# Five-axis Cartesian welding robot with work positioner

**Who and why**
- For small fabrication shops that MIG-weld frames, gates and racks in batches and lack skilled welders.
- Three straight axes carry the torch, a fourth turns it, and a fifth turns the work over.

**Performance**
- Travel: 1700 mm along the work, 750 across, 500 vertical.
- Speed: 500, 400 and 250 mm/s in that order.
- Torch turns 180° each way at 180°/s; work turns a full circle at 60°/s.
- Wire tip repeats within 0.5 mm on the work.

**Loads**
- Torch and holder: 5 kg.
- Work with fixture: 200 kg, 1150 x 570 mm, centre of mass up to 150 mm off the turning axis, 900 mm swing.
- Welding: 240 A steady, 350 A at 35% duty. The current must not damage the machine.

**Must fit**
- Tool face ISO 9409-1-40-4-M6.
- ISO 544 wire spools to 300 mm, bore 50.5 to 53, width 100 to 103.
- 230 V single phase, 4.5 kW; the welding supply is the customer's.
- Floor space 3.0 x 3.2 m with all axes moving; height 2.4 m.
- Under 1100 kg; moved by fork truck, tines to 45 mm thick.

**Environment and safety**
- Spatter, grinding dust and fume, 5 to 40 °C.
- Emergency stop puts the arc out at once and removes drive power within 1 s. Restart needs a deliberate reset.
- Connections for the customer's fence.

**Business**
- 60 a year. A mid-priced machine: cost matters, but not at the expense of weld position.
- We are a small machine builder with sheet-metal, welding, machining, painting and electrical shops. Foundries, extruders, moulders, printers, gear cutters and heat treaters are within reach.

## Design

**What the wire tip must reach**

I start from the work. A rectangular turning frame of 1310 x 640 mm takes the 1150 x 570 mm jobs with room for clamps. I put its axis 765 mm high and 655 mm ahead of the machine's base. In use the tip then runs from 268 to 1018 mm ahead of the base, and the frame's long edges lie at 335 and 975, so both are passed. Vertically the tip covers 661 to 1161 mm above the floor, with the frame's top at 800.

An overhead bridge is the obvious layout. To clear a 900 mm swing it needs rails on both sides of the work, over a metre apart, and two synchronised drives. It also blocks a crane. I choose a travelling column instead: it runs on a bed behind the work, a saddle climbs it, and an arm slides forward on the saddle. One side stays open for loading. The price is an overhanging arm.

At full reach the torch hangs 1067 mm ahead of the slider's front guide blocks. The arm is a 60 x 120 mm aluminium 6063 extrusion with three cells and about 5.4 x 10⁶ mm⁴ against vertical bending. The 5 kg tool bends it by 50 x 1067³ / (3 x 69,000 x 5.4 x 10⁶) = 0.05 mm. The give of blocks, column and bed comes on top, so repeatability needs a test.

**Three straight drives**

X could use a ball screw like the others. But a 25 mm screw of 10 mm lead would turn at 3000 rpm for 500 mm/s, and a free length of 1.8 m whirls near 800 rpm. A rack has no such limit. A 750 W servo, a 10:1 planetary reducer and a 20-tooth, module 2 pinion give 2.4 x 10 x 0.94 / 0.02 = 1130 N. The moving mass is about 150 kg by estimate, so 3 m/s² takes 450 N. The motor turns at about 2390 rpm.

Z lifts roughly 545 N. A 25 x 10 screw and another 750 W servo give 2.4 x 2π x 0.9 / 0.01 = 1360 N at 1500 rpm. A ball screw runs down under load, so this motor has a brake.

Y uses a 20 mm screw lying in the arm's trough and a 400 W servo. With the arm out, about 970 mm of screw runs free between nut and front bearing. Taking 17 mm at the thread's root and simple supports, it whirls near 2200 rpm; a stiff nut raises that, but I can't count on the nut. With 10 mm lead the screw would turn at 2400 rpm for 400 mm/s, so I give it 20 mm lead, and it turns at only 1200 rpm. The thrust is 1.27 x 2π x 0.9 / 0.02 = 360 N, over twice what 3 m/s² takes on the 56 kg that Z lifts.

X and Z run on size 25 rails, Y on size 20. Both screws have a pair of angular-contact bearings at the motor end and float at the other, so heat can lengthen them. Rubber buffers end each travel, 50 mm past the stroke.

**Turning the torch**

The torch stands beside the turning axis, and its bent neck brings the wire tip back onto it; a corner then needs only a turn. A 200 W servo drives a size 17 strain-wave set at 50:1, rated 21 N m. The axis is vertical, so the tool's weight adds no torque. Two paired 7005 bearings carry the spindle. The standard tool face leaves only 2 mm of metal outside its dowel, so the dowel just sets the angle and four screws carry the load.

**Turning the work, and the current in it**

The load asks for 2000 N x 0.15 m = 300 N m, and about 30 more to accelerate. A worm box with 0.1° of play would let the frame's edge move 0.56 mm, which alone breaks the target. I take a 121:1 cycloidal reducer rated 410 N m, with a braked 2 kW servo. Its own bearings carry the head end; a self-aligning bearing carries the tail.

With the load 150 mm off centre, one long side tube takes about 1530 N. A 70 x 70 x 4 steel tube on a 1240 mm span sags 0.40 mm. A 50 x 50 x 3 tube would sag 1.5 mm. Only the head end is driven, so the frame's twist comes on top.

An earth lead clamped to the frame would be dragged round the work at every turn. Instead two 40 x 20 mm brushes run on a copper disc on the tail shaft: 240 A / 16 cm² = 15 A/cm². Phenolic plates and insulating bushes separate the frame from the reducer and the tail bearing from its pedestal, so the current has no path through either.

**Sixty a year**

Large castings need patterns that sixty machines a year would repay slowly. Base, column, pedestals and floor tie are laser-cut S235, folded where that saves a seam, and welded. Welding distorts them, so rail pads, rack bar, column face and bearing bores carry stock and are machined afterwards. The two rail seats and the rack seat are cut in one clamping.

The base is waisted: 2200 mm long at the bed and 1300 in the middle. That leaves a recess for the wire spool at one end and the cable entries at the other. Saddle, slider and the arm's end plates are milled 6061, which keeps the lifted weight down. Most covers are thin DC01 sheet. The arm's section needs its own die for only 71 m a year, but otherwise a 33 mm deep trough would be milled along every arm.

The pedestals stand on a common floor tie. Shims, jack screws and 16.5 mm holes round M12 screws bring both bearings onto one axis. This takes fitting time, but avoids machining a 2.3 m weldment in one setting.

**Cables and stopping**

Three cable chains carry motor, encoder, sensor, earth and control cables, none thicker than 7 mm. The tightest chain has a 55 mm radius, nearly 8 diameters. The 16 mm welding lead would bend at 3.4 diameters there, so it hangs with wire conduit and gas hose in a free pack behind the machine.

The cabinet in the base is gasketed, and a fan blows filtered air in. The emergency stop kills the arc and tells the controller to brake; 0.5 s later a safety relay cuts the power to drives and brakes, and unpowered brakes hold. A separate button resets it.

**Building and servicing it**

Base first, then electrics, rails, rack and carriage. The column goes on, then its screw, motor and saddle; then the X drive, whose slotted ledge sets the gear mesh. The positioner is built next. The arm is built on the bench with slider and head and bolted to the saddle. The Y and Z chains, the remaining covers and the wire spool follow. The X motor comes out through a removable end cover, and the electrics through two rear doors.

**Check against the brief**

- Travel 1700/750/500 mm: met. In X only the frame's 1310 mm is useful for work; most of the rest lies over the headstock. At the tail end the tip passes the frame by just 5 mm.
- X and Z speed: met, at 2390 and 1500 of 3000 motor rpm. The X drive is held on its slotted ledge by friction, with little to spare at peak force; the grip of its three M10 screws must be calculated, and dowels added if it falls short; to be tested. Y at 400 mm/s: met, also at full reach, where the screw turns at 1200 rpm and whirls near 2200.
- Torch 180°/s and work 60°/s: met, at 1500 and 1210 motor rpm; both turn 180° each way. The torch axis has no hard stop, so its hose relies on the controller; a trailing stop has to be added.
- Repeatability 0.5 mm: to be tested, once the give of blocks, column and bed is summed.
- Tool 5 kg: met for drive force (545 of 1360 N on Z) and arm bending (0.05 of 0.5 mm).
- Work 200 kg at 150 mm: met in torque, 330 of 410 N m; the frame's twist to be calculated, then measured with its sag. Size: met, on the 1310 x 640 mm frame.
- Swing 900 mm: met with the torch raised and drawn back, when its tip is 554 mm from the axis. Only controller zones keep the torch off frame and pedestals.
- Welding current: 15 A/cm² steady, 22 at 350 A; brush heating to be tested.
- Tool face and spools: met, with four M6 on a 40 mm circle, and a 50 mm spindle whose spring allows both widths.
- Supply: the motors total 4.1 kW; the 4.5 kW with controls is to be measured.
- Floor space: 2.71 m long of 3.0, met. Rigid parts sweep 2.62 m in depth; loose hoses bring it to about 2.9 of 3.2, to be checked on the first machine.
- Height 2.11 m of 2.4: met.
- Mass: about 950 kg by estimate; met if weighing confirms it.
- Fork truck: met; the tie's pockets are 54 mm high, and the base has a notch.
- Dust and temperature: the cabinet is sealed and filtered, its heat to be tested. The trough with the X rails is open above, so they rely on wipers and cleaning. That stays open: they need a bellows, which isn't in the model yet.
- Emergency stop: met by an instant contact for the arc and the 0.5 s delay, of 1 s allowed, with reset and fence connections.
- Price: not costed; parts and shop hours must be priced, and the buyer asked for a target.

design.py (build123d, millimetres) builds the pieces and their assembly, and ends with product, the parts list, where each made piece names the folder of its shop programs. Part 1 of 6:

FILE: design.py
"""Five-axis Cartesian welding robot: a travelling column (X, Z, Y), a turning torch (R) and a flip positioner (P)."""

import functools
import math
from collections import namedtuple

from build123d import *


def row(count, pitch, middle=0):
    return [middle + (k - (count - 1) / 2) * pitch for k in range(count)]


def pair(half, middle=0):
    return (middle - half, middle + half)


def grid(first, second):
    return [(a, b) for a in first for b in second]


def ring(circle, count, start=45, middle=(0, 0)):
    turns = [math.radians(start + 360 * k / count) for k in range(count)]
    return [(middle[0] + circle / 2 * math.cos(t), middle[1] + circle / 2 * math.sin(t)) for t in turns]


# ---------------------------------------------------------------- shop standards
CLEAR = {3: 3.4, 4: 4.5, 5: 5.5, 6: 6.6, 8: 9, 10: 11, 12: 13.5, 16: 17.5}
SINK = {3: 6.5, 4: 8.5, 5: 9.5, 6: 11, 8: 14.5}
PITCH = {3: 0.5, 4: 0.7, 5: 0.8, 6: 1, 8: 1.25, 10: 1.5, 12: 1.75, 16: 2, 20: 2.5, 24: 3}
LEAD_IN, SLIP, WIDE_SLIP = 0.5, 0.04, 0.2  # chamfer at each seat; what comes off a spigot, and off one that enters a large milled bore
GROMMET_HOLE, LEAD_HOLE, COLUMN_HOLE, HOUSING_HOLE = 14, 22, 30, 40
WASHERS = {6: (6.4, 12, 1.6), 10: (10.5, 20, 2), 12: (13, 24, 2.5)}  # ISO 7089
WASHER_T, WASHER_SINK, CLINCH_HOLE = WASHERS[6][2], 13, 5.4
PIN_D, PIN_L, PIN_SEAT = 6, 20, 10  # ISO 2338 dowels, and how deep each sits in the piece that holds it
DOWEL_POSITION = 0.03  # the zone that a dowel hole's axis keeps to
SHEET, PLATE_BEND = 1.5, 8  # covers; inner bend radius of 6 mm plate

X_POSE = 550
OVERTRAVEL = 50
X_STROKE, Z_STROKE, Y_STROKE = 1700, 500, 750
X_RANGE = pair(X_STROKE / 2 + OVERTRAVEL, -X_POSE)
Z_RANGE = pair(Z_STROKE / 2 + OVERTRAVEL, 110)
Y_RANGE = pair(Y_STROKE / 2 + OVERTRAVEL, 307)  # the wire's tip passes both long edges of the frame

# ---------------------------------------------------------------- bought units, to their catalogues
Servo = namedtuple("Servo", "frame flange pilot circle bolt shaft reach length key")
X_SERVO = Servo(80, 8, 70, 90, 6, 19, 35, 112, 0)
Z_SERVO = Servo(80, 8, 70, 90, 6, 19, 35, 150, 0)
Y_SERVO = Servo(60, 6, 50, 70, 5, 14, 30, 90, 0)
R_SERVO = Servo(60, 6, 50, 70, 5, 14, 30, 68, 5)
P_SERVO = Servo(130, 12, 110, 145, 8, 22, 55, 270, 8)
Rail = namedtuple("Rail", "width height bolt hole seat count length")
X_RAIL, Z_RAIL, Y_RAIL = Rail(23, 22, 6, 7, 13, 36, 2140), Rail(23, 22, 6, 7, 13, 14, 820), Rail(20, 17.5, 5, 6, 9, 20, 1180)
RAIL_PITCH, RAIL_SHOULDER = 60, 2
Runner = namedtuple("Runner", "length body width height gap along across bolt depth")
X_RUNNER = Runner(84, 48, 70, 36, 5.5, 45, 57, 8, 14)
Z_RUNNER = Runner(84, 48, 48, 40, 5.5, 35, 35, 6, 8)
Y_RUNNER = Runner(77.5, 44, 44, 30, 4.6, 36, 32, 5, 6)
B6204, B6002, B6005 = (20, 47, 14), (15, 32, 9), (25, 47, 12)  # the 7204, 7002 and 7005 have the same sizes
Spindle = namedtuple("Spindle", "d length bearing tail coupling coupling_l mount nut nut_l flange flats circle collar")
Z_SCREW = Spindle(25, 879, B6204, 17, 55, 60, 82, 40, 58, 62, 48, 51, 12)
Y_SCREW = Spindle(20, 1201, B6002, 12, 40, 50, 72, 36, 47, 58, 44, 47, 10)
Z_LEAD, Y_LEAD, LOCKNUT_H, SPIGOT_H, COUPLING_AT, MOUNT_FLOOR = 10, 20, 10, 2.5, 16, 10  # Y's long lead keeps its slender screw well below whirling
SHIM_T = 0.5  # chosen at assembly, so that each spigot clamps its bearings' outer rings
MODULE, PINION_TEETH, RACK_TEETH, RACK_SIZE = 2, 20, 299, 24
X_RATIO, R_RATIO, P_RATIO = 10, 50, 121
GEARBOX_D, GEARBOX_L, GEARBOX_PILOT, GEARBOX_SHAFT = 80, 105, 60, 20
GEARBOX_BOLTS, GEARBOX_SEAT, GEARBOX_WAY = ring(70, 4), 4, 46  # the pilot's seat is shallow, so that the screws pass through full metal
BUFFER_D, X_BUFFER_D, BUFFER_L = 20, 40, 20
SENSOR_H, SENSOR_SEAT, SENSOR_GAP, SENSOR_EYE = 10, 6.5, 2, 9  # switches at 5; its eye lies off its middle
SENSOR_BOLTS = (-9, 1)
FLAG_L, FLAG_W, FLAG_BOLTS = 60, 16, grid(pair(18), [0])
TRIP, HOME = FLAG_L / 2 + 5, 70  # a limit switches 5 past the stroke and stays covered up to the buffer


def switch_spots(middle, stroke, home_high=False):
    """Where the three sensors of an axis stand along its flag's way: limit, home, limit. Home lies at the end away from the work."""
    low, high = pair(stroke / 2 + TRIP, middle - SENSOR_EYE)
    return (low, high - HOME if home_high else low + HOME, high)


Chain = namedtuple("Chain", "width height pitch radius held free inner")  # links in the run that is screwed down, and in the other
X_CHAIN, Z_CHAIN, Y_CHAIN = Chain(100, 36, 45, 84, 5, 17, True), Chain(96, 34, 45, 55, 9, 9, False), Chain(60, 28, 35, 66, 3, 15, False)
CHAIN_FOOT, CHAIN_WALL, CHAIN_BAR, ANCHOR_T, ANCHOR_L = 5, 5, 3, 3, 44

# ---------------------------------------------------------------- base
BED_L, PLINTH_L, WAIST_L, BASE_D = 2200, 1740, 1300, 450
BASE_BOTTOM, PLINTH_TOP, WAIST_BOTTOM, WAIST_TOP, BED_BOTTOM, BED_TOP = 40, 165, 272, 597, 725, 860
NOTCH_FOOT, NOTCH_HEAD, NOTCH_TOP = 900, 770, 170
SKIN_T, WRAP_T, BED_T = 8, 6, 15
BASE_INNER = BASE_D - 2 * SKIN_T
PLINTH_PATH = [(PLINTH_L / 2, BASE_BOTTOM), (PLINTH_L / 2, PLINTH_TOP), (WAIST_L / 2, WAIST_BOTTOM)]
BED_PATH = [(WAIST_L / 2, WAIST_TOP), (BED_L / 2, BED_BOTTOM), (BED_L / 2, BED_TOP - BED_T)]
WAIST_H = WAIST_TOP - WAIST_BOTTOM
FLOOR_Z, FLOOR_T, PLINTH_SLOPE = NOTCH_TOP + 5, 3, math.atan2(WAIST_BOTTOM - PLINTH_TOP, (PLINTH_L - WAIST_L) / 2)
FLOOR_L = PLINTH_L - 2 * (FLOOR_Z + FLOOR_T - PLINTH_TOP) / math.tan(PLINTH_SLOPE) - 2 * WRAP_T / math.sin(PLINTH_SLOPE)  # closes the cabinet up to the plinth's ends
RIB_XS, RIB_H = row(6, 380), 110
FOOT_BAR_W, FOOT_BAR_T, FOOT_BAR_OUT, FOOT_OUT = 100, 20, 60, 32
FOOT_BAR_XS, FOOT_YS = pair((PLINTH_L - FOOT_BAR_W) / 2), pair(BASE_D / 2 + FOOT_OUT)
FLOOR_LUG_T, FOOT_LUG = 10, 70  # lugs for the M12 floor anchors
GUARD_W, GUARD_H, GUARD_T, GUARD_LIP, GUARD_FLANGE = 260, 150, 2, 13, 25
BED_AXIS = GUARD_W / 2
FRONT_GUARD_BOLTS, REAR_GUARD_BOLTS = grid(row(9, 250), [31]), grid(row(8, 250), [70])
GUARD_SLOT = 7.5  # along the bed, under the screws' heads
CORNER_BOLT, CORNER_ZS = 12, (40, 87, 134)
GUARD_BAR_L, GUARD_BAR_T, GUARD_BAR_H = 2100, 8, 40
X_GAUGE, PAD_W, PAD_H, PAD_SEAT = 150, 40, 20, 18
STOP_T, STOP_W, STOP_H = 15, 60, 90
RACK_BAR_L, RACK_BAR_T, RACK_BAR_H = 1900, 20, 115
RACK_SHOULDER = (4, 6)  # width and height
RACK_Y, RACK_BOLTS = GUARD_W + RACK_SHOULDER[0], grid(row(15, 125), [9])
X_SENSOR_XS = switch_spots(0, X_STROKE)
SENSOR_WAY = 32  # from a sensor's middle to the hole for its lead
CHAIN_WAY, CHAIN_WAY_SIZE = (110, 354), (80, 104)  # where the cables leave the bed
DOOR_XS, DOOR_Z, DOOR_OPENING, DOOR_SIZE = pair(290), 450, (500, 420), (540, 460)
DOOR_BOLTS = grid(pair(260), row(3, 200)) + grid([0], pair(220))
GASKET_T, GASKET_GAP = 3, 2  # free and squeezed
FAN_Z, FAN_SIZE, FAN_T, FAN_BORE = 120, 120, 38, 114
GRILLE_SIZE, GRILLE_T, MAT_D, MAT_T = 150, 18, 122, 15
FAN_BOLTS = grid(pair(52.5), pair(52.5, FAN_Z))
PANEL_SIZE, PANEL_T, BOSS_L = (480, 400), 5, 20
PANEL_BOLTS = grid(pair(222), pair(182))
POST_D = 20
SPOOL_Z, SPOOL_D, SPOOL_W, SPOOL_BORE, SPOOL_OFF = 430, 260, 103, 50.5, 20  # the greatest width and least bore of ISO 544
SPOOL_BOLTS = ring(80, 4)
COIL_D, CONDUIT_D = 176, 8
SPINDLE_D, STEM_D, STEM_FLAT, STEM_THREAD, HUB_NUT_D, HUB_NUT_H = 50, 26, 11, 20, 64, 14
FELT_D, FELT_T, FELT_SQUEEZE, CUP_DEPTH, CUP_T = 76, 6, 0.1, 20, 3  # the spool's brake
SPRING_D, SPRING_WIRE, SPRING_COILS, SPRING_FREE, SPRING_L = 36, 2, 3, 43, 23.5  # 1.4 N/mm: 27 N, and 23 N on a spool 100 wide
CONDUIT_SPOT, CONDUIT_OUT, CONDUIT_POST_L = (195, SPOOL_Z - COIL_D / 2 - WAIST_BOTTOM), SPOOL_OFF + SPOOL_W / 2, 90  # on the right waist plate
PACK_D, PACK_X, PACK_Z, PACK_OUT, PACK_BOLTS = 32, -150, 830, 190, grid(pair(20), [-40])  # carries welding lead, conduit and gas hose at mid stroke
GLAND_SPOTS = grid(row(5, 56, -56), [70])  # positioner's power, signals and encoder, mains, welder's signals
GLAND_THREADS, GLAND_GRIPS = (32, 16, 16, 25, 16), {32: 22, 25: 14, 16: 9}
ISOLATOR_SPOT, RESET_SPOT, BUTTON_D = (100, 220), (10, 220), 22
ISOLATOR_BOLTS = grid(pair(24, ISOLATOR_SPOT[0]), pair(24, ISOLATOR_SPOT[1]))

# Electrics: width, depth and height, and places on the two panels
DRIVE_SIZE, P_DRIVE_SIZE, FILTER_SIZE, SUPPLY_SIZE, CONTROLLER_SIZE = (55, 150, 160), (85, 180, 170), (130, 60, 70), (160, 40, 97), (160, 45, 110)
DRIVE_SPOTS, P_DRIVE_SPOT, FILTER_SPOT, SUPPLY_SPOT = grid(row(4, 72, -70), [70]), (135, 70), (-110, -120), (100, -120)
CONTROLLER_SPOT, BOARD_SPOT, DIN_Z, DIN_L = (-115, -80), (105, -80), 110, 460
EAR, EAR_T = 14, 3
DIN_BOLTS = grid(pair(222), [DIN_Z])
BREAKER_SIZE, BRANCH_SIZE, CONTACTOR_SIZE, RELAY_SIZE, TERMINALS_SIZE = (36, 72, 84), (18, 72, 84), (45, 86, 77), (45, 112, 99), (100, 46, 56)
BREAKER_X, CONTACTOR_XS, RELAY_X, BRANCH_XS, TERMINALS_X = -196, (-153, -106), -59, row(6, 19, 24), 140
BOARD_SIZE, BOARD_T, STANDOFF_L = (160, 100), 1.6, 10
BOARD_BOLTS = grid(row(3, 74), pair(44))
BOARD_PLUGS = {"supply": (-61, 44), "fan": (-46, 44), "stop": (-31, 44), "z brake": (-16, 44), "p brake": (14, 44), "welder": (33, 44), "feeder": (57, 44),
               "x sensors": (-55, -44), "z sensors": (-20, -44), "arm sensors": (21, -44), "positioner": (55, -44), "controller": (0, -3)}
EARTH_SPOT, COLUMN_EARTH, ARM_EARTH, HEAD_EARTH, LUG_RING = (205, -120), (170, 88), (1060, -36), (90, 400), 1.5  # on drive panel, drive plate, beam and headstock

# ---------------------------------------------------------------- carriage and column; x from the column's rail face, y from its middle, z from its foot plate
CARRIAGE_L, CARRIAGE_W, CARRIAGE_T = 320, 230, 24.5  # ground from 25
CARRIAGE_Z = BED_TOP + PAD_SEAT + X_RUNNER.height
COLUMN_BACK = 53  # the rail face lies so far left of the carriage's middle
X_RUNNERS = grid(pair((CARRIAGE_L - X_RUNNER.length) / 2), pair(X_GAUGE / 2))
COLUMN_L, COLUMN_W, COLUMN_H, COLUMN_WALL, FACE_T, TOP_T = 128, 180, 857, 6, 13, 15
FOOT_T, FOOT_X = 19.5, (-64, 173)  # faced from 20
COLUMN_Z = CARRIAGE_Z + CARRIAGE_T + FOOT_T
COLUMN_BOLTS = grid((-47, -19, 153), pair(75)) + grid([153], pair(22))
COLUMN_DOWELS, TOOLING_HOLES = grid([63], pair(103)), grid((-10, 116), pair(103))  # the second hold the carriage on the mill
DOWEL_D, DOWEL_L, DOWEL_SEAT = 10, 30, 14
COLUMN_RIB_ZS, COLUMN_WAY, COLUMN_INLET = (285, 570), (68, 0), (75, 130)
Z_GAUGE, Z_RAIL_MIDDLE, Z_AXIS_X = 120, 447, -26
Z_RIB = (38, (Z_GAUGE - Z_RAIL.width) / 2)  # each rail lies against one
FACE_JIG_HOLES = grid(pair(sum(Z_RIB) / 2), row(3, 370, COLUMN_H / 2))  # draw the plate flat while it is welded and milled
Z_STOP_SPOT, Z_POST_L, Z_RELIEF_D = (-50, -36), 57, 25
HEAD_PLATE_Z, HEAD_PLATE_T, Z_SHOULDER = COLUMN_H + TOP_T, 35, 4
TOP_BOLTS, TOP_DOWELS = grid((38, 100), pair(60)), grid([69], pair(70))
SIDE_COVER_W, SIDE_COVER_L, SIDE_COVER_MIDDLE, SIDE_COVER_FLANGE, SIDE_COVER_BOLT = 49, 788, 476, 17.5, 11.5
SIDE_COVER_ZS = row(4, 240)
STRIP_T, Z_STRIP_W = 2, 128
Z_STRIP_Z = (-FOOT_T + 1, HEAD_PLATE_Z + HEAD_PLATE_T - 4)
Z_STRIP_YS, Z_STRIP_ZS = pair(30), (-FOOT_T / 2, HEAD_PLATE_Z + 12)
CAP_X, CAP_BOTTOM, CAP_RISE, CAP_H = (-71.5, COLUMN_L + SHEET), HEAD_PLATE_Z - 2, 47, 282
CAP_BOLT_Z, CAP_FRONT_XS, CAP_SIDE_Y = 20, (-30, 70), -70
LEDGE_X, LEDGE_W, LEDGE_T, LEDGE_BOLTS = (14, 112), 30, 20, grid(row(3, 36, 63), [COLUMN_W / 2 + 16])

# X drive, from the pinion's axis on top of the drive plate
PINION_Y = RACK_Y + RACK_SIZE - MODULE + MODULE * PINION_TEETH / 2
DRIVE_X, DRIVE_Z, DRIVE_T = 48, 68, 12  # on the column
DRIVE_Y = PINION_Y - BED_AXIS
HOUSING_Y, HOUSING_LEFT, HOUSING_TOP, RISER_X = (-50, 102), -62, 424, 48.5
ROOF_PATH = [(315, 46), (205, 119), (135, 119), (RISER_X, 156), (RISER_X, HOUSING_TOP)]
HOUSING_BOLT_XS = row(3, 100, 192)
HOUSING_FLANGE, HOUSING_NUT, HOUSING_END_ZS = 20, 12, row(3, 180, 220)
HOUSING_END_BOLTS = grid((HOUSING_Y[0] + HOUSING_NUT, HOUSING_Y[1] - HOUSING_NUT), HOUSING_END_ZS)
HOUSING_INLET = (COLUMN_INLET[0] - DRIVE_X, COLUMN_INLET[1] - DRIVE_Z)
X_BEND = (485, 48, CHAIN_FOOT + X_CHAIN.height / 2 - X_CHAIN.radius)
Z_BEND = (RISER_X - SHEET - CHAIN_FOOT - Z_CHAIN.height / 2 - Z_CHAIN.radius, 24, 780)
PINION_GUARD_D, PINION_GUARD_H, PINION_GUARD_T, PINION_GUARD_BOLTS = 57, 45, 3.5, grid(pair(44), [0])
HUB_SIZE = (70, 30, 16)  # sensor hub
Z_HUB_SPOT = (150, -25)

# ---------------------------------------------------------------- saddle; x from the seat of the Y rails, y from the column's middle, z from the arm's middle
ARM_Z = 1305
SADDLE_Z, SLIDER_L, SLIDER_T, SADDLE_W, SADDLE_T = (-80, 95), 240, 24, 172, 27
SLIDER_X = Y_RUNNER.height
SADDLE_X = SLIDER_X + SLIDER_T
SADDLE_OFF = SADDLE_X + SADDLE_T + Z_RUNNER.height  # to the column's rail face
SADDLE_MIDDLE = sum(SADDLE_Z) / 2
Z_RUNNERS = grid(pair(Z_GAUGE / 2), pair(44, SADDLE_MIDDLE))
SADDLE_BOLTS = grid(pair(76), pair(77.5, SADDLE_MIDDLE))
HOLLOW_DOWELS, HOLLOW_D, HOLLOW_BORE, HOLLOW_SEAT = SADDLE_BOLTS[::3], 10, 8.4, 6.5  # round two of the screws: they keep Y square to Z
Z_CHANNEL, Z_GROOVE, Y_CHANNEL = (132, 4), (70, 12), (120, 5)  # width and depth
Z_BRACKET, Z_BRACKET_Z, Z_BRACKET_BOLTS = (50, 68, 45), -20, grid(pair(27), (20, 37))
Y_GAUGE, Y_AXIS_X = 72, -1
Y_RUNNERS = grid(pair(81), pair(Y_GAUGE / 2))
Y_BRACKET, Y_BRACKET_Y, Y_BRACKET_BOLTS = (60, 46, 46), -20, grid((25, 38), pair(14))
BRIDGE_T, BRIDGE_Y, BRIDGE_STEP, BRIDGE_RISE, BRIDGE_END = 4, (0, 110), -52, 25, -152
BRIDGE_BOLTS = grid([SLIDER_X + 11], (15, 55))
Y_SENSOR_X, Y_FLAG_Y = -30, 55
Z_FLAG_T, Z_FLAG_L, Z_FLAG_Z = 10, 96, SADDLE_Z[1] - FLAG_L / 2
Z_SENSOR_X, Z_SENSOR_ZS = 30, switch_spots(ARM_Z - COLUMN_Z + sum(Z_RANGE) / 2 + Z_FLAG_Z, Z_STROKE, True)
Z_FLAG_Y = COLUMN_W / 2 + SENSOR_H + SENSOR_GAP + Z_FLAG_T / 2
Z_FLAG_BOLTS = grid([Z_FLAG_Y], pair(9, 79))
TAB_T, TAB_Y, TAB_Z = 10, (96, 276), (62, 146)  # carries the Z chain's end
DROP_Y, STRAP_X, STRAP_TOP, STRAP_W, STRAP_T, STRAP_R = DRIVE_Y + Z_BEND[1], -188, 50, 56, 3, 40  # leads the loom under the arm
STRAP_BOLTS, LOOM_T = grid([SLIDER_X + SLIDER_T / 2], (92, 112)), 8

# ---------------------------------------------------------------- arm; y from the beam's front end
ARM_Y = -802
BEAM_L, BEAM_W, BEAM_H, BEAM_WALL = 1190, 60, 120, 5
TROUGH_W, TROUGH_D = 50, 33
BEAM_LAND, Y_RAIL_THREAD = 18, 13  # the wall under each rail, which takes its screws and the end plates' dowels
BEAM_CELL = [(-55, 29), (-BEAM_LAND, 29), (-BEAM_LAND, 55), (-43, 55), (-43, 44), (-55, 44)]
BEAM_DUCT = ((-55, -38), pair(24))
PORTS, BEAM_DOWELS = grid((-51.5, -8.5), pair(52)), grid([-BEAM_LAND / 2], pair(38))
DUCT_WAYS = grid([-46.5], pair(11))
DUCT_INLET = (720, 0)
BLOCK_X, NOSE_T, TAIL_T, Y_SHOULDER = (-BEAM_W, 50), 45, 30, 9
Y_STOP_SPOTS, Y_POST_L = grid([39], pair(13)), 60  # the posts keep head and torch clear of slider and guard
Y_STRIP_H, Y_STRIP_Y = 116, (-20, BEAM_L + TAIL_T)
Y_STRIP_YS, Y_STRIP_ZS = (-10, BEAM_L + TAIL_T / 2), pair(35)
Y_BEND = (-96, 480, 37)
TRAY_T, TRAY_Y, TRAY_W, TRAY_H = 2, (80, 660), 72, 32
TRAY_Z = Y_BEND[2] - Y_CHAIN.radius - Y_CHAIN.height / 2 - CHAIN_FOOT
TRAY_BOLTS = grid(row(4, 170, 350), [TRAY_Z + 12])
Y_SENSOR_YS = switch_spots(BED_AXIS + Y_FLAG_Y - ARM_Y - sum(Y_RANGE) / 2, Y_STROKE)
Y_HUB_SPOT = (830, 36)
HOSE_POST_L, HOSE_POST_SPOT, HOSE_Z, HOSE_D = 194, (-8.5, 50), 184, 18
CLIP_OUT, POST_CORE = -25, 6.8  # the hose clip's ring, from the post's middle, and the extrusion's core hole
SHELF_L, SHELF_T, INSULATOR_T, INSULATOR_SINK, FEEDER_SIZE, FEEDER_Y = 250, 6, 16, 11, (104, 200, 200), 42
SHELF_BOLTS = grid((-30, 25), (8, 22))
INSULATOR_BOLTS, FEEDER_BOLTS = grid(pair(38), (60, 224)), grid(pair(30), (90, 194))

# ---------------------------------------------------------------- head and torch; from the R axis under the head's floor
R_SPOT = (sum(BLOCK_X) / 2, -148)
HEAD_W, R_PLATE_T, R_PLATE_BACK = BLOCK_X[1] - BLOCK_X[0], 33, 160
HEAD_BACK, HEAD_H, HEAD_SKIRT = 127, R_PLATE_T + BEAM_H, 2
R_PLATE_BOLTS, R_PLATE_DOWELS = grid((-30, 25), (-34, -12)), grid(pair(35, R_SPOT[0]), [-23])  # on the arm
HEAD_BOLTS = grid([114], (18, 70, 130))
R_SHOULDER, R_THROAT = 5, 41
R_TOP = R_SHOULDER + 2 * B6005[2]
CUP_Z, SPLINE_Z, SPLINE_T, SPLINE_D, CUP_D = 39, 65, 6.5, 60, 44  # size 17 strain-wave set
CUP_BOLTS, SPLINE_BOLTS = ring(19, 6, 0), ring(54, 8, 22.5)
GEAR_HOUSING_D, GEAR_HOUSING_TOP, R_MOTOR_Z = 84, 77, 83
STUB_D, STUB_END, KEY_W, KEY_L, KEY_Z = 18, -26.5, 6, 16, -15.5
FLANGE_D, FLANGE_Z, FLANGE_PILOT, FLANGE_FLOOR = 50, (-42, -5), 25, -27  # tool flange ISO 9409-1-40-4-M6
FLANGE_BOLTS, FLANGE_DOWEL = ring(40, 4), (20, 0)
END_WASHER = (6.6, 24, 4)  # draws the flange against the spindle's shoulder
R_SENSOR_Y, R_MARK_Z, R_MARK_OUT = 46, -SENSOR_H - SENSOR_GAP - 6.5, 10  # an M8 head on a spacer passes under the eye
HOLDER, HOLDER_SPIGOT, HOLDER_SINK, HOLDER_PIVOT = (50, 42, 110), 4, 60, -134
HOLDER_SLIP = 0.1  # comes off the spigot, so that it goes in together with the dowel
LINK_L, LINK_W, LINK_T, LINK_LEAN = 122, 36, 6, 33
CLAMP_Y, CLAMP_Z = -LINK_L * math.sin(math.radians(LINK_LEAN)), HOLDER_PIVOT - LINK_L * math.cos(math.radians(LINK_LEAN))
CLAMP_SPAN, CLAMP_H, CLAMP_REACH, SLIT = (-104, 16), 30, -66, 2
PINCH_BOLTS = grid([-95], pair(7.5))
SLEEVE_D, TORCH_D, NECK_D, NOZZLE_D = 36, 28, 15, 21
TORCH_TOP, NECK_START, NECK_R, NECK_LEAN, STICK_OUT = 62, -18, 25, 42, 12
NECK_OUT = NECK_R * (1 - math.cos(math.radians(NECK_LEAN)))
NECK_L = (-CLAMP_Y - CLAMP_REACH - NECK_OUT) / math.sin(math.radians(NECK_LEAN))  # puts the wire's tip on the R axis
TIP_Z = CLAMP_Z + NECK_START - NECK_R * math.sin(math.radians(NECK_LEAN)) - NECK_L * math.cos(math.radians(NECK_LEAN))

# ---------------------------------------------------------------- positioner
P_Y, P_Z = -655, 765
Stock = namedtuple("Stock", "x length width height top gussets")
HEADSTOCK, TAILSTOCK = Stock(-963, 340, 390, 858, 8, 145), Stock(871, 226, 340, 830, 12, 98)
STOCK_FACE, STOCK_WALL, SOLE_T, SOLE_W, SOLE_OUT = 12, 6, 15, 452, 15
TIE_W, TIE_TOP, TIE_BOTTOM, TIE_T, TIE_OUT = 480, 100, 6, 6, 242
TIE_X = (HEADSTOCK.x - TIE_OUT, TAILSTOCK.x + TIE_OUT)
TIE_L, TIE_MIDDLE = TIE_X[1] - TIE_X[0], sum(TIE_X) / 2
TIE_RIB_XS = (-TIE_L / 2 + TIE_T / 2, -620, 0, 620, TIE_L / 2 - TIE_T / 2)
FORK_XS, FORK_W, FORK_Z = pair(295), 200, (14, 68)  # for forks to 45 thick
TIE_LUG_XS, TIE_LUG_L, TIE_LUG_OUT = pair(765), 120, 56
SOLE_XS, SOLE_Y, TIE_FOOT_X, TIE_FOOT_Y = row(3, 75), 211, 212, 205
SOLE_BOLTS, SOLE_HOLE, SOLE_SHIM, JACK_IN = grid(SOLE_XS, pair(SOLE_Y)), 16.5, (40, 30, 2), 15  # wide holes, shims and jack screws bring both bearings onto one axis
TIE_PAD_X, TIE_PAD_W, TIE_PAD_T = (-185, 232), 40, 16
STOCK_Z = TIE_TOP + SOLE_SHIM[2] + SOLE_T
P_UP = P_Z - STOCK_Z
STOCK_JIG_HOLES = grid([135], pair(45, P_UP))  # hold each face while it is welded and bored
GUSSET_W, GUSSET_H, GUSSET_T = 28, 135, 8
Hatch = namedtuple("Hatch", "width height across up")
SOCKET_HATCH, TAIL_HATCH, END_HATCH = Hatch(147, 140, -28, 151), Hatch(123, 207, -3, 513), Hatch(210, 250, 0, 260)
HATCH_T, HATCH_LAP = 2, 18
SOCKET_SPOTS = [(-25, 22), (20, -22)]
Connector = namedtuple("Connector", "thread spot cable")
POWER, ENCODER, SIGNAL = CONNECTORS = Connector(40, (20, -18), 22), Connector(20, (20, 32), 8), Connector(25, (-30, 25), 9)  # on the rear hatch; no two of a size
Hood = namedtuple("Hood", "width bottom top radius depth")
HEAD_HOOD, TAIL_HOOD = Hood(300, -410, 125, 60, 265), Hood(155, -100, 120, 77.5, 91)
HOOD_RIM, RIM_T = 16, 2
MOTOR_WINDOW, TERMINAL_Z, LEAD_WAY = 230, -250, (61, 30)
EYE_SPOTS = [(88, -142), (-85, 142)]
DISC_D, DISC_T, DISC_PILOT = 298, 19, 50  # 2 under 300, for the lathe's swing
DISC_BOLTS = ring(80, 6, 0)
HEAD_GAP, TAIL_GAP = 100, 43  # from each pedestal to the back of its faceplate
SPOT_FACE, PLATE_INSULATOR_T, BEARING_INSULATOR_T = 1, 8, 3  # no welding current passes a bearing or reaches earth
RV_GAP, BEARING_GAP = HEAD_GAP + SPOT_FACE - PLATE_INSULATOR_T, TAIL_GAP + SPOT_FACE - BEARING_INSULATOR_T
BUSH_HOLE, BUSH_L, BUSH_FLANGE, BUSH_T = 16.5, 12, 26, 3  # insulating bushes for M12
LUG_X, LUG_L, LUG_T, LUG_ROOT, LUG_STOCK, WEB_T, WEB_H = (45, 112), 100, 15, 30, 1, 8, 35
LUG_BOLT_XS = pair(12.5, sum(LUG_X) / 2)
FRAME_L, FRAME_W, TUBE, TUBE_WALL, TUBE_R = 1310, 640, 70, 4, 8
FRAME_PAD = (60, 230, 18)
HEAD_DISC_X, TAIL_DISC_X = HEADSTOCK.x + HEADSTOCK.length / 2 + HEAD_GAP, TAILSTOCK.x - TAILSTOCK.length / 2 - TAIL_GAP
FRAME_X = (HEAD_DISC_X + TAIL_DISC_X) / 2
FRAME_SEAT = (TAIL_DISC_X - HEAD_DISC_X - FRAME_L + TUBE) / 2  # from a faceplate's back to the end tube's middle
LUG_TOP = -TUBE / 2 - FRAME_PAD[2]
RV_FLANGE, RV_PILOT, RV_OUTPUT, RV_SEAT, RV_FLANGE_T = 190, 160, 138, -45, 24  # size 40 cycloidal reducer
RV_SEAL_Z, RV_SEAL_BORE = RV_SEAT - 10, 156
RV_BOLTS, BARREL_BOLTS = ring(175, 16, 11.25), ring(218, 8, 22.5)
BARREL_D, BARREL_FLANGE, BARREL_FLANGE_T, BARREL_SPIGOT, BARREL_STEP = 195, 240, 15, 184, 4
BARREL_FLOOR, GREASE_Z, PLUG_L = -76, -70, 8
P_MARK = (-96, -96)
TAIL_SHAFT_D, TAIL_HUB_D, TAIL_HUB_T, TAIL_SHAFT_L = 50, 105, 14, 295
TAIL_PILOT, TAIL_FLANGE, TAIL_BORE, TAIL_BOLTS = 110, 165, 116, ring(138, 4)
RETURN_D, RETURN_T, RETURN_RECESS, RETURN_BOLTS = 100, 46, 3, ring(30, 4)
BRUSH_BASE, BRUSH_SINK, BRUSH_Y, BRUSH_BASE_BOLTS, BRUSH_BOLTS, HOLDER_L = (80, 46, 18), 12, 79, grid(pair(30), [0]), grid(pair(13), [13]), 55
BRUSH_W, BRUSH_T = 40, 20  # two of them: 15 A/cm2 at 240 A
BUTTON_BOX, BUTTON_LID, BUTTON_SPOT, BUTTON_PITCH = (250, 72, 24), 34, (0, -270, 695), 80
BUTTON_PLATE, BUTTON_TUBE, BUTTON_WALL, BUTTON_TUBE_R, BUTTON_ARM_Z = (200, 72, 3), 50, 3, 6, 358
BUTTON_BOLTS = grid(pair(65), [0])
BUTTON_WAY = (BUTTON_SPOT[0], BUTTON_ARM_Z)


# ================================================================ features
WAY = {"+x": (1, 0, 0), "-x": (-1, 0, 0), "+y": (0, 1, 0), "-y": (0, -1, 0), "+z": (0, 0, 1), "-z": (0, 0, -1)}
CENTRE, CUT = [(0, 0)], Mode.SUBTRACT
UNDER = (Align.CENTER, Align.CENTER, Align.MAX)


def spots(way, level, points=CENTRE):
    """Places on the face at level that looks along way; each point gives the other two of x, y and z."""
    k = "xyz".index(way[1])
    return [Plane((*p[:k], level, *p[k:]), z_dir=WAY[way]).location for p in points]


def shifted(points, a=0, b=0):
    return [(p + a, q + b) for p, q in points]


def block(xs, ys, zs, mode=Mode.ADD):
    with Locations((sum(xs) / 2, sum(ys) / 2, sum(zs) / 2)):
        Box(abs(xs[1] - xs[0]), abs(ys[1] - ys[0]), abs(zs[1] - zs[0]), mode=mode)


def rod(axis, span, d, points=CENTRE, mode=Mode.ADD):
    with Locations(*spots("+" + axis, max(span), points)):
        Cylinder(d / 2, abs(span[1] - span[0]), align=UNDER, mode=mode)


def holes(way, level, points, d, depth):
    """Holes into the face at level; a hole of a thread's own diameter is tapped."""
    with Locations(*spots(way, level, points)):
        Cylinder(d / 2, depth, align=UNDER, mode=CUT)


def sunk(way, level, points, bolt, depth, sink):
    """Clearance holes with counterbores."""
    holes(way, level, points, CLEAR[bolt], depth)
    holes(way, level, points, SINK[bolt], sink)


def pin_holes(way, level, points, d, depth):
    """Blind reamed holes, with the drill's point."""
    holes(way, level, points, d, depth)
    with Locations(*[spot * Pos(0, 0, -depth) for spot in spots(way, level, points)]):
        Cone(0, d / 2 - 0.1, 0.3 * (d - 0.2), align=UNDER, mode=CUT)


def seat(way, level, at, d, depth):
    """A bored seat with its lead-in."""
    holes(way, level, [at], d, depth)
    with Locations(*spots(way, level, [at])):
        Cone(d / 2 - LEAD_IN, d / 2 + LEAD_IN, 2 * LEAD_IN, align=UNDER, mode=CUT)


def outline(corners, plane=Plane.XY):
    """A sketch through corners (a, b), or (a, b, radius) where one is rounded."""
    points, runs = [Vector(*c[:2]) for c in corners], []
    for k, corner in enumerate(corners):
        here = points[k]
        if len(corner) < 3 or not corner[2]:
            runs.append([here])
            continue
        back, on = (points[k - 1] - here).normalized(), (points[(k + 1) % len(points)] - here).normalized()
        half, r = math.radians(back.get_angle(on)) / 2, corner[2]
        runs.append([here + back * r / math.tan(half), here + (back + on).normalized() * (r / math.sin(half) - r), here + on * r / math.tan(half)])
    with BuildSketch(plane) as sketch:
        with BuildLine():
            for before, run in zip(runs[-1:] + runs, runs):
                if (run[0] - before[-1]).length > 1e-6:
                    Line(before[-1], run[0])
                if len(run) > 1:
                    ThreePointArc(*run)
        make_face()
    return sketch.sketch


def oblong(first, second, radius=0):
    return [(first[0], second[0], radius), (first[1], second[0], radius), (first[1], second[1], radius), (first[0], second[1], radius)]


def prism(axis, span, corners, mode=Mode.ADD):
    """An outline in the other two of x, y and z, extruded along axis."""
    plane = {"x": Plane.YZ.offset(span[0]), "y": Plane.XZ.offset(-span[0]), "z": Plane.XY.offset(span[0])}[axis]
    extrude(outline(corners, plane), span[1] - span[0], dir=WAY["+" + axis], mode=mode)


def folded(axis, span, path, t, radius=None):
    """Bent sheet: path is one face of its section, and the metal lies to the left of it."""
    points, radius = [Vector(*p) for p in path], radius or t
    lefts = [Vector(a.Y - b.Y, b.X - a.X).normalized() for a, b in zip(points, points[1:])]
    near, far = [], []
    for p, a, b in zip(points, lefts[:1] + lefts, lefts + lefts[-1:]):
        turn, q = a.cross(b).Z, p + (a + b) * (t / (1 + a.dot(b)))
        bent = abs(turn) > 1e-6
        near.append((p.X, p.Y, bent * (radius + t * (turn > 0))))
        far.append((q.X, q.Y, bent * (radius + t * (turn < 0))))
    prism(axis, span, near + far[::-1])


def turned(profile, mode=Mode.ADD):
    """A half section (radius, z), revolved about z."""
    revolve(outline(profile, Plane.XZ), Axis.Z, mode=mode)


def steps(*lands, bores=(), edge=LEAD_IN):
    """The half section of a stepped shaft or ring from lands and bores (diameter, from z, to z), both rising, with its edges broken."""
    def side(rows, out):
        points = []
        for k, (d, z0, z1) in enumerate(rows):
            r = d / 2
            low = k == 0 or out * (d - rows[k - 1][0]) > 4 * edge
            high = k == len(rows) - 1 or out * (d - rows[k + 1][0]) > 4 * edge
            points += [(r - out * edge, z0), (r, z0 + edge)] if low and d else [(r, z0)]
            points += [(r, z1 - edge), (r - out * edge, z1)] if high and d else [(r, z1)]
        return points
    return side(lands, 1) + side(bores or [(0, lands[0][1], lands[-1][2])], -1)[::-1]


def hexagon(flats, span, mode=Mode.ADD):
    prism("z", span, ring(flats / math.cos(math.pi / 6), 6, 0), mode)


def runner_bolts(runner, middles, along):
    """The four screws of each guide block; along is the coordinate (0 or 1) that follows the rail."""
    a, b = (runner.along, runner.across)[::-1 if along else 1]
    return [spot for p, q in middles for spot in grid(pair(a / 2, p), pair(b / 2, q))]


def motor_bolts(servo, middle=(0, 0)):
    return ring(servo.circle, 4, 45, middle)


def nut_bolts(screw, turn=0):
    return [ring(screw.circle, 8, turn)[k] for k in (1, 2, 3, 5, 6, 7)]


def ear_bolts(size, spot=(0, 0)):
    return grid([spot[0]], pair((size[2] + EAR) / 2, spot[1]))


def hatch_bolts(hatch):
    return grid(pair((hatch.width - HATCH_LAP) / 2), pair((hatch.height - HATCH_LAP) / 2))


def hood_bolts(hood):
    return grid(pair((hood.width + HOOD_RIM) / 2), row(3, (hood.top - hood.radius - hood.bottom - 20) / 2, (hood.top - hood.radius + hood.bottom) / 2))


def foot_bolts(chain):
    """The screws of a cable chain's foot: along its run from the bend's axis, and across."""
    return grid([-(chain.held - 0.5) * chain.pitch], pair(chain.width / 4))


def anchor_at(chain):
    return -chain.free * chain.pitch + ANCHOR_L / 2


def anchor_bolts(chain):
    return grid(pair(12, anchor_at(chain)), [chain.width / 2 + 14])


def jack_spots(stock):
    return grid(pair(stock.length / 2 + SOLE_OUT - JACK_IN), pair(SOLE_Y))


def hub_bolts(spot=(0, 0)):
    return grid(pair(HUB_SIZE[0] / 2 - 6, spot[0]), [spot[1]])


# Hole patterns that two pieces share
X_RAIL_BOLTS = grid(row(X_RAIL.count, RAIL_PITCH), [0])
X_SENSOR_BOLTS = grid([x + b for x in X_SENSOR_XS for b in SENSOR_BOLTS], [BED_AXIS])
X_SENSOR_WAYS = grid([x - SENSOR_WAY for x in X_SENSOR_XS], [BED_AXIS])
X_ANCHOR_BOLTS = shifted(anchor_bolts(X_CHAIN), X_POSE - COLUMN_BACK + DRIVE_X + X_BEND[0], PINION_Y + X_BEND[1])
X_FOOT_BOLTS = shifted(foot_bolts(X_CHAIN), *X_BEND[:2])
Z_RAIL_BOLTS = grid(pair(Z_GAUGE / 2), row(Z_RAIL.count, RAIL_PITCH, Z_RAIL_MIDDLE))
SIDE_COVER_BOLTS = shifted(grid(pair(COLUMN_W / 2 - SIDE_COVER_BOLT), SIDE_COVER_ZS), 0, SIDE_COVER_MIDDLE)
Z_SENSOR_BOLTS = grid([Z_SENSOR_X], [z + b for z in Z_SENSOR_ZS for b in SENSOR_BOLTS])
Z_FOOT_BOLTS = [(Z_BEND[1] + b, Z_BEND[2] + a) for a, b in foot_bolts(Z_CHAIN)]
Z_ANCHOR_BOLTS = [(DROP_Y + b, COLUMN_Z + DRIVE_Z + Z_BEND[2] - ARM_Z + a) for a, b in anchor_bolts(Z_CHAIN)]
Y_RAIL_BOLTS = grid(row(Y_RAIL.count, RAIL_PITCH, BEAM_L / 2), pair(Y_GAUGE / 2))
Y_SENSOR_BOLTS = grid([Y_SENSOR_X], [y + b for y in Y_SENSOR_YS for b in SENSOR_BOLTS])
Y_FOOT_BOLTS = [(Y_BEND[0] + b, Y_BEND[1] - a) for a, b in foot_bolts(Y_CHAIN)]
Y_ANCHOR_BOLTS = [(Y_BEND[0] - b, ARM_Y + Y_BEND[1] - BED_AXIS - a) for a, b in anchor_bolts(Y_CHAIN)]
Y_FLAG_BOLTS = [(Y_SENSOR_X, Y_FLAG_Y + a) for a, _ in FLAG_BOLTS]
R_SENSOR_BOLTS = grid([0], [R_SENSOR_Y - b for b in SENSOR_BOLTS])
P_SENSOR_BOLTS = grid([P_MARK[0]], [P_UP + P_MARK[1] - SENSOR_EYE + b for b in SENSOR_BOLTS])
P_SENSOR_WAY = (P_MARK[0] - 60, P_UP + P_MARK[1] - 50)
DRIVE_PANEL_BOLTS = [b for size, at in (*[(DRIVE_SIZE, s) for s in DRIVE_SPOTS], (P_DRIVE_SIZE, P_DRIVE_SPOT), (FILTER_SIZE, FILTER_SPOT), (SUPPLY_SIZE, SUPPLY_SPOT)) for b in ear_bolts(size, at)]
FRAME_BOLT_XS = [side * x for side in (-1, 1) for x in LUG_BOLT_XS]
TERMINAL_BOLTS = ear_bolts(TERMINALS_SIZE, (0, P_UP + TERMINAL_Z))


# ================================================================ base
def base_wall():
    """The hourglass plate, with the fork-lift notch in its foot."""
    bend = PLATE_BEND + WRAP_T
    half = [(NOTCH_HEAD / 2, NOTCH_TOP, 6), (NOTCH_FOOT / 2, BASE_BOTTOM), PLINTH_PATH[0], (*PLINTH_PATH[1], bend), PLINTH_PATH[2], BED_PATH[0], (*BED_PATH[1], bend), BED_PATH[2]]
    prism("y", (0, SKIN_T), half + [(-x, *rest) for x, *rest in half[::-1]])


def make_base_front():
    with BuildPart() as part:
        base_wall()
    return part.part


def make_base_back():
    with BuildPart() as part:
        base_wall()
        for x in DOOR_XS:
            prism("y", (0, SKIN_T), oblong(pair(DOOR_OPENING[0] / 2, x), pair(DOOR_OPENING[1] / 2, DOOR_Z), 15), CUT)
            holes("+y", SKIN_T, shifted(DOOR_BOLTS, x, DOOR_Z), 5, SKIN_T)
        holes("+y", SKIN_T, shifted(PACK_BOLTS, PACK_X, PACK_Z), 6, SKIN_T)
    return part.part


def make_plinth_end():
    with BuildPart() as part:
        folded("y", pair(BASE_INNER / 2), shifted(PLINTH_PATH, -WAIST_L / 2), WRAP_T, PLATE_BEND)
    return part.part


def make_bed_end():
    with BuildPart() as part:
        folded("y", pair(BASE_INNER / 2), shifted(BED_PATH, -WAIST_L / 2, -WAIST_TOP), WRAP_T, PLATE_BEND)
    return part.part


def make_spool_waist():
    with BuildPart() as part:
        block((-WRAP_T, 0), pair(BASE_INNER / 2), (0, WAIST_H))
        holes("+x", 0, shifted(SPOOL_BOLTS, 0, SPOOL_Z - WAIST_BOTTOM), 6, WRAP_T)
        holes("+x", 0, [CONDUIT_SPOT], CLEAR[6], WRAP_T)
    return part.part


def make_inlet_waist():
    with BuildPart() as part:
        block((0, WRAP_T), pair(BASE_INNER / 2), (0, WAIST_H))
        for spot, thread in zip(GLAND_SPOTS, GLAND_THREADS):
            holes("-x", 0, [spot], thread + 0.5, WRAP_T)
        holes("-x", 0, [ISOLATOR_SPOT], 47, WRAP_T)
        holes("-x", 0, [RESET_SPOT], BUTTON_D + 0.5, WRAP_T)
        holes("-x", 0, ISOLATOR_BOLTS, 4, WRAP_T)
    return part.part


def make_base_floor():
    with BuildPart() as part:
        block(pair(FLOOR_L / 2), pair(BASE_INNER / 2), (0, FLOOR_T))
    return part.part


def make_bed_rib():
    with BuildPart() as part:
        block(pair(WRAP_T / 2), pair(BASE_INNER / 2), (-RIB_H, 0))
        prism("x", pair(WRAP_T / 2), oblong(pair(150), pair(25, -RIB_H / 2), 25), CUT)
    return part.part


def chain_way(out=0):
    return oblong(*[pair(size / 2 + out, middle) for size, middle in zip(CHAIN_WAY_SIZE, CHAIN_WAY)], 12 + out)


def make_bed_plate():
    with BuildPart() as part:
        block(pair(BED_L / 2), (0, BASE_D), (-BED_T, 0))
        prism("z", (-BED_T, 0), chain_way(), CUT)
        holes("+z", 0, X_SENSOR_WAYS, GROMMET_HOLE, BED_T)
        holes("+z", 0, X_SENSOR_BOLTS, 3, 8)
        holes("+z", 0, X_ANCHOR_BOLTS, 4, BED_T)
    return part.part


def make_foot_bar():
    with BuildPart() as part:
        prism("z", (-FOOT_BAR_T, 0), oblong(pair(FOOT_BAR_W / 2), pair(BASE_D / 2 + FOOT_BAR_OUT), 10))
        holes("+z", 0, grid([0], FOOT_YS), 20, FOOT_BAR_T)
    return part.part


def make_rail_pad():  # the rail lies against its shoulder
    with BuildPart() as part:
        block(pair(X_RAIL.length / 2), pair(PAD_W / 2), (0, PAD_H))
        block(pair(X_RAIL.length / 2), (-PAD_W / 2, X_RAIL.width / 2), (PAD_SEAT, PAD_H), CUT)
        holes("+z", PAD_SEAT, X_RAIL_BOLTS, X_RAIL.bolt, PAD_SEAT)
    return part.part


def make_rack_bar():  # the rack lies on a milled seat, with its back against the shoulder
    width, height = RACK_SHOULDER
    with BuildPart() as part:
        block(pair(RACK_BAR_L / 2), (0, RACK_BAR_T), (0, RACK_BAR_H + height))
        block(pair(RACK_BAR_L / 2), (width, RACK_BAR_T), (RACK_BAR_H, RACK_BAR_H + height), CUT)
        for x in row(7, 250):
            prism("y", (0, RACK_BAR_T), oblong(pair(100, x), (25, 80), 20), CUT)
        holes("+z", RACK_BAR_H, shifted(RACK_BOLTS, 0, width), 6, 16)
        holes("-y", 0, REAR_GUARD_BOLTS, 5, RACK_BAR_T)
    return part.part


def make_guard_bar():
    with BuildPart() as part:
        block(pair(GUARD_BAR_L / 2), (0, GUARD_BAR_T), (0, GUARD_BAR_H))
        holes("-y", 0, FRONT_GUARD_BOLTS, 5, GUARD_BAR_T)
    return part.part


def make_x_stop():
    with BuildPart() as part:
        block((0, STOP_T), pair(STOP_W / 2), (0, STOP_H))
        holes("-x", 0, [(0, CARRIAGE_Z + CARRIAGE_T / 2 - BED_TOP)], 8, STOP_T)
    return part.part


def long_guard(bolts):
    with BuildPart() as part:
        folded("x", pair(BED_L / 2), [(GUARD_LIP, GUARD_H), (0, GUARD_H), (0, 0)], GUARD_T)
        with BuildSketch(Plane.XZ):
            with Locations(*bolts):
                SlotOverall(GUARD_SLOT, CLEAR[5])
        extrude(amount=-GUARD_T, mode=CUT)
        holes("-y", 0, grid(pair(BED_L / 2 - CORNER_BOLT), CORNER_ZS), CLEAR[4], GUARD_T)
    return part.part


def make_front_guard():
    return long_guard(FRONT_GUARD_BOLTS)


def make_rear_guard():
    return long_guard(REAR_GUARD_BOLTS)


def make_end_guard():
    half = GUARD_W / 2 - GUARD_T
    with BuildPart() as part:
        folded("z", (0, GUARD_H - 2 * GUARD_T), [(-GUARD_FLANGE, -half), (0, -half), (0, half), (-GUARD_FLANGE, half)], GUARD_T)
        holes("+y", half, grid([-CORNER_BOLT], CORNER_ZS), CLINCH_HOLE, 2 * half)
    return part.part


def make_door():  # each carries a filter; the fan blows in through one, so the cabinet stands under slight pressure
    with BuildPart() as part:
        prism("y", (0, SHEET), oblong(pair(DOOR_SIZE[0] / 2), pair(DOOR_SIZE[1] / 2), 10))
        holes("-y", 0, [(0, FAN_Z)], FAN_BORE, SHEET)
        holes("-y", 0, DOOR_BOLTS, CLEAR[5], SHEET)
        holes("-y", 0, FAN_BOLTS, CLEAR[4], SHEET)
    return part.part


def make_pack_bracket():
    with BuildPart() as part:
        folded("x", pair(35), [(PACK_OUT + 20, 0), (0, 0), (0, -60)], WRAP_T, PLATE_BEND)
        holes("-y", 0, PACK_BOLTS, CLEAR[6], WRAP_T)
        holes("+z", 0, [(0, PACK_OUT)], 6, WRAP_T)
    return part.part


def panel():
    prism("y", (-PANEL_T, 0), oblong(pair(PANEL_SIZE[0] / 2), pair(PANEL_SIZE[1] / 2), 6))
    holes("+y", 0, PANEL_BOLTS, CLEAR[6], PANEL_T)


def make_drive_panel():
    with BuildPart() as part:
        panel()
        holes("+y", 0, DRIVE_PANEL_BOLTS, 4, PANEL_T)
        holes("+y", 0, [EARTH_SPOT], 5, PANEL_T)
    return part.part


def make_control_panel():
    with BuildPart() as part:
        panel()
        holes("+y", 0, DIN_BOLTS + ear_bolts(CONTROLLER_SIZE, CONTROLLER_SPOT), 4, PANEL_T)
        holes("+y", 0, shifted(BOARD_BOLTS, *BOARD_SPOT), 3, PANEL_T)
    return part.part


def make_interface_board():
    with BuildPart() as part:
        block(pair(BOARD_SIZE[0] / 2), pair(BOARD_SIZE[1] / 2), (0, BOARD_T))
        holes("+z", BOARD_T, BOARD_BOLTS, 3.2, BOARD_T)
    return part.part

def post(length):
    with BuildPart() as part:
        rod("z", (0, length), POST_D)
        holes("+z", length, CENTRE, 6, min(length, 20))
    return part.part


def make_panel_boss():
    return post(BOSS_L)


SPOOL_END = SPOOL_OFF + SPOOL_W
CUP_SEAT = SPOOL_END + FELT_T - FELT_SQUEEZE
NUT_SEAT = CUP_SEAT - CUP_DEPTH + SPRING_L  # the nut seats on the stem's shoulder, and only the spring presses on the felt
STEM_START = SPOOL_END - 23
SPOOL_SPINDLE = steps((100, 0, 8), (64, 8, SPOOL_OFF), (SPINDLE_D, SPOOL_OFF, STEM_START - 18), (STEM_D, STEM_START, NUT_SEAT), (STEM_THREAD - 2, NUT_SEAT, NUT_SEAT + 3), (STEM_THREAD, NUT_SEAT + 3, NUT_SEAT + HUB_NUT_H + 2))
DRAG_CUP = steps((SPINDLE_D, -CUP_DEPTH - CUP_T, 0), (FELT_D, 0, CUP_T), bores=[(2 * STEM_FLAT - 1, -CUP_DEPTH - CUP_T, -CUP_DEPTH), (SPRING_D + 2, -CUP_DEPTH, CUP_T)])
HUB_NUT = steps((HUB_NUT_D, 0, HUB_NUT_H), bores=[(STEM_THREAD, 0, HUB_NUT_H)], edge=1)
FLUTES, FLUTE_D = ring(HUB_NUT_D + 10, 6, 30), 24


def make_spool_spindle():  # takes ISO 544 spools S270 and S300: bore 50.5 to 53, width 100 to 103; its cone leads them on
    with BuildPart() as part:
        turned(SPOOL_SPINDLE)
        holes("+z", 8, SPOOL_BOLTS, CLEAR[6], 8)
        block((STEM_FLAT, STEM_D), pair(STEM_D), (STEM_START + 1, NUT_SEAT), CUT)
    return part.part


def make_drag_cup():  # holds the brake's spring inside the spool's bore; the stem's flat keeps it from turning
    with BuildPart() as part:
        turned(DRAG_CUP)
        with BuildSketch(Plane.XY.offset(-CUP_DEPTH)) as way:
            Circle(STEM_D / 2 + 0.3)
            split(bisect_by=Plane.YZ.offset(STEM_FLAT + 0.2), keep=Keep.BOTTOM)
            fillet([corner for corner in way.vertices() if corner.X > 0], 2.5)
        extrude(amount=-CUP_T, mode=CUT)
    return part.part


def make_drag_spring():
    return make_ring(SPRING_D - 2 * SPRING_WIRE, SPRING_D, SPRING_L)


def make_hub_nut():  # fluted for the fingers
    with BuildPart() as part:
        turned(HUB_NUT)
        holes("+z", HUB_NUT_H, FLUTES, FLUTE_D, HUB_NUT_H)
        holes("+x", HUB_NUT_D / 2, [(0, HUB_NUT_H / 2)], 6, HUB_NUT_D / 2 - 8)
    return part.part


def make_conduit_post():  # holds the mouth of the wire conduit on the coil's tangent
    with BuildPart() as part:
        rod("z", (0, CONDUIT_POST_L), POST_D)
        holes("-y", -POST_D / 2, [(0, CONDUIT_OUT)], CONDUIT_D + 0.5, POST_D)
        holes("+z", CONDUIT_POST_L, CENTRE, 6, CONDUIT_POST_L - CONDUIT_OUT)
        holes("-z", 0, CENTRE, 6, 14)
    return part.part


# ================================================================ carriage and column
def make_carriage():
    with BuildPart() as part:
        prism("z", (0, CARRIAGE_T), oblong(pair(CARRIAGE_L / 2), pair(CARRIAGE_W / 2), 5))
        sunk("+z", CARRIAGE_T, runner_bolts(X_RUNNER, X_RUNNERS, 0), 8, CARRIAGE_T, 9)
        sunk("+z", CARRIAGE_T, FLAG_BOLTS, 5, CARRIAGE_T, 9)
        holes("+z", CARRIAGE_T, shifted(COLUMN_BOLTS, -COLUMN_BACK), 12, CARRIAGE_T)
        pin_holes("+z", CARRIAGE_T, shifted(COLUMN_DOWELS, -COLUMN_BACK), DOWEL_D, DOWEL_SEAT)
        holes("+z", CARRIAGE_T, shifted(TOOLING_HOLES, -COLUMN_BACK), CLEAR[6], CARRIAGE_T)
        holes("+z", CARRIAGE_T, [(Z_AXIS_X - COLUMN_BACK, 0)], Z_RELIEF_D, CARRIAGE_T)  # room for the end of the Z screw
    return part.part


def flag(height):
    """A steel dog for the proximity switches, hung from its top face."""
    with BuildPart() as part:
        block(pair(FLAG_L / 2), pair(FLAG_W / 2), (-height, 0))
        holes("+z", 0, FLAG_BOLTS, 5, 12)
    return part.part


def make_x_flag():
    return flag(CARRIAGE_Z - BED_TOP - SENSOR_H - SENSOR_GAP)


def make_column_foot():  # the Z screw's lower bearing floats 2.5 above the carriage, in a plain bore that is bored from below
    with BuildPart() as part:
        prism("z", (-FOOT_T, 0), oblong(FOOT_X, pair(CARRIAGE_W / 2), 6))
        seat("+z", 0, (Z_AXIS_X, 0), B6204[1], FOOT_T)
        holes("+z", 0, COLUMN_BOLTS, CLEAR[12], FOOT_T)
        holes("+z", 0, COLUMN_DOWELS, DOWEL_D, FOOT_T)
        holes("-x", FOOT_X[0], grid(Z_STRIP_YS, Z_STRIP_ZS[:1]), 4, 10)
    return part.part


def make_column_shell():
    half = COLUMN_W / 2
    with BuildPart() as part:
        folded("z", (0, COLUMN_H), [(FACE_T, -half), (COLUMN_L, -half), (COLUMN_L, half), (FACE_T, half)], COLUMN_WALL, PLATE_BEND)
        holes("+y", half, [COLUMN_INLET], COLUMN_HOLE, COLUMN_WALL)
        holes("+y", half, Z_SENSOR_BOLTS, 3, COLUMN_WALL)
    return part.part


def make_column_face():
    with BuildPart() as part:
        block((0, FACE_T), pair(COLUMN_W / 2), (0, COLUMN_H))
        for side in (-1, 1):
            block((-RAIL_SHOULDER, 0), [side * y for y in Z_RIB], (0, COLUMN_H))
        holes("-x", 0, Z_RAIL_BOLTS, Z_RAIL.bolt, FACE_T)
        holes("-x", 0, SIDE_COVER_BOLTS, 4, 8)
        holes("+x", FACE_T, FACE_JIG_HOLES, CLEAR[6], FACE_T + RAIL_SHOULDER)
    return part.part


def make_column_rib():
    half, back = COLUMN_W / 2 - COLUMN_WALL, COLUMN_L - COLUMN_WALL
    with BuildPart() as part:
        prism("z", (0, WRAP_T), [(FACE_T, -half), (back - 12, -half), (back, 12 - half), (back, half - 12), (back - 12, half), (FACE_T, half)])
        holes("+z", WRAP_T, [COLUMN_WAY], 64, WRAP_T)
    return part.part


def column_plan(left):
    half, corner = COLUMN_W / 2, PLATE_BEND + COLUMN_WALL
    return [(left, -half), (COLUMN_L, -half, corner), (COLUMN_L, half, corner), (left, half)]


def make_column_top():  # milled square to the rails' seats
    with BuildPart() as part:
        prism("z", (0, TOP_T), column_plan(0))
        holes("+z", TOP_T, [COLUMN_WAY], 40, TOP_T)
        holes("+z", TOP_T, TOP_BOLTS, 8, TOP_T)
        holes("+z", TOP_T, TOP_DOWELS, DOWEL_D, TOP_T)
    return part.part


def make_drive_ledge():  # its slots set the pinion's mesh
    with BuildPart() as part:
        block(LEDGE_X, (0, LEDGE_W), (0, LEDGE_T))
        for x, y in LEDGE_BOLTS:
            prism("z", (0, LEDGE_T), oblong(pair(CLEAR[10] / 2, x), pair(CLEAR[10] / 2 + 2, y - COLUMN_W / 2), CLEAR[10] / 2), CUT)
    return part.part


def make_z_stop_post():
    return post(Z_POST_L)


def make_z_bearing_plate():
    at, top = (Z_AXIS_X, 0), HEAD_PLATE_T
    with BuildPart() as part:
        prism("z", (0, top), column_plan(FOOT_X[0]))
        seat("+z", top, at, B6204[1], top - Z_SHOULDER)
        holes("+z", top, [at], B6204[1] - 6, top)
        holes("+z", top, [COLUMN_WAY], 40, top)
        holes("+z", top, motor_bolts(Z_SERVO, at), 6, 14)
        sunk("+z", top, TOP_BOLTS, 8, top, 12)
        holes("+z", top, TOP_DOWELS, DOWEL_D, top)
        holes("-z", 0, [Z_STOP_SPOT], 6, 14)
        holes("-x", FOOT_X[0], grid(Z_STRIP_YS, [Z_STRIP_ZS[1] - HEAD_PLATE_Z]), 4, 10)
        holes("-y", -COLUMN_W / 2, grid(CAP_FRONT_XS, [CAP_BOLT_Z]), 4, 10)
        holes("+x", COLUMN_L, [(CAP_SIDE_Y, CAP_BOLT_Z)], 4, 10)
    return part.part


def motor_mount(servo, screw):
    """Stands between motor and bearing plate; its spigot clamps the bearings' outer rings through a shim, and its window reaches the coupling's screws."""
    half, race = servo.frame / 2, screw.bearing[1]
    with BuildPart() as part:
        block(pair(half), pair(half), (0, screw.mount))
        rod("z", (-SPIGOT_H, 0), race - SLIP)
        seat("+z", screw.mount, (0, 0), servo.pilot, screw.mount - MOUNT_FLOOR)
        holes("-z", -SPIGOT_H, CENTRE, race - 5, MOUNT_FLOOR + SPIGOT_H)
        holes("+z", screw.mount, motor_bolts(servo), CLEAR[servo.bolt], screw.mount)
        prism("y", (-half, 0), oblong(pair(servo.frame / 4), (MOUNT_FLOOR + 6, screw.mount - 12), 7), CUT)
    return part.part


def make_z_motor_mount():
    return motor_mount(Z_SERVO, Z_SCREW)
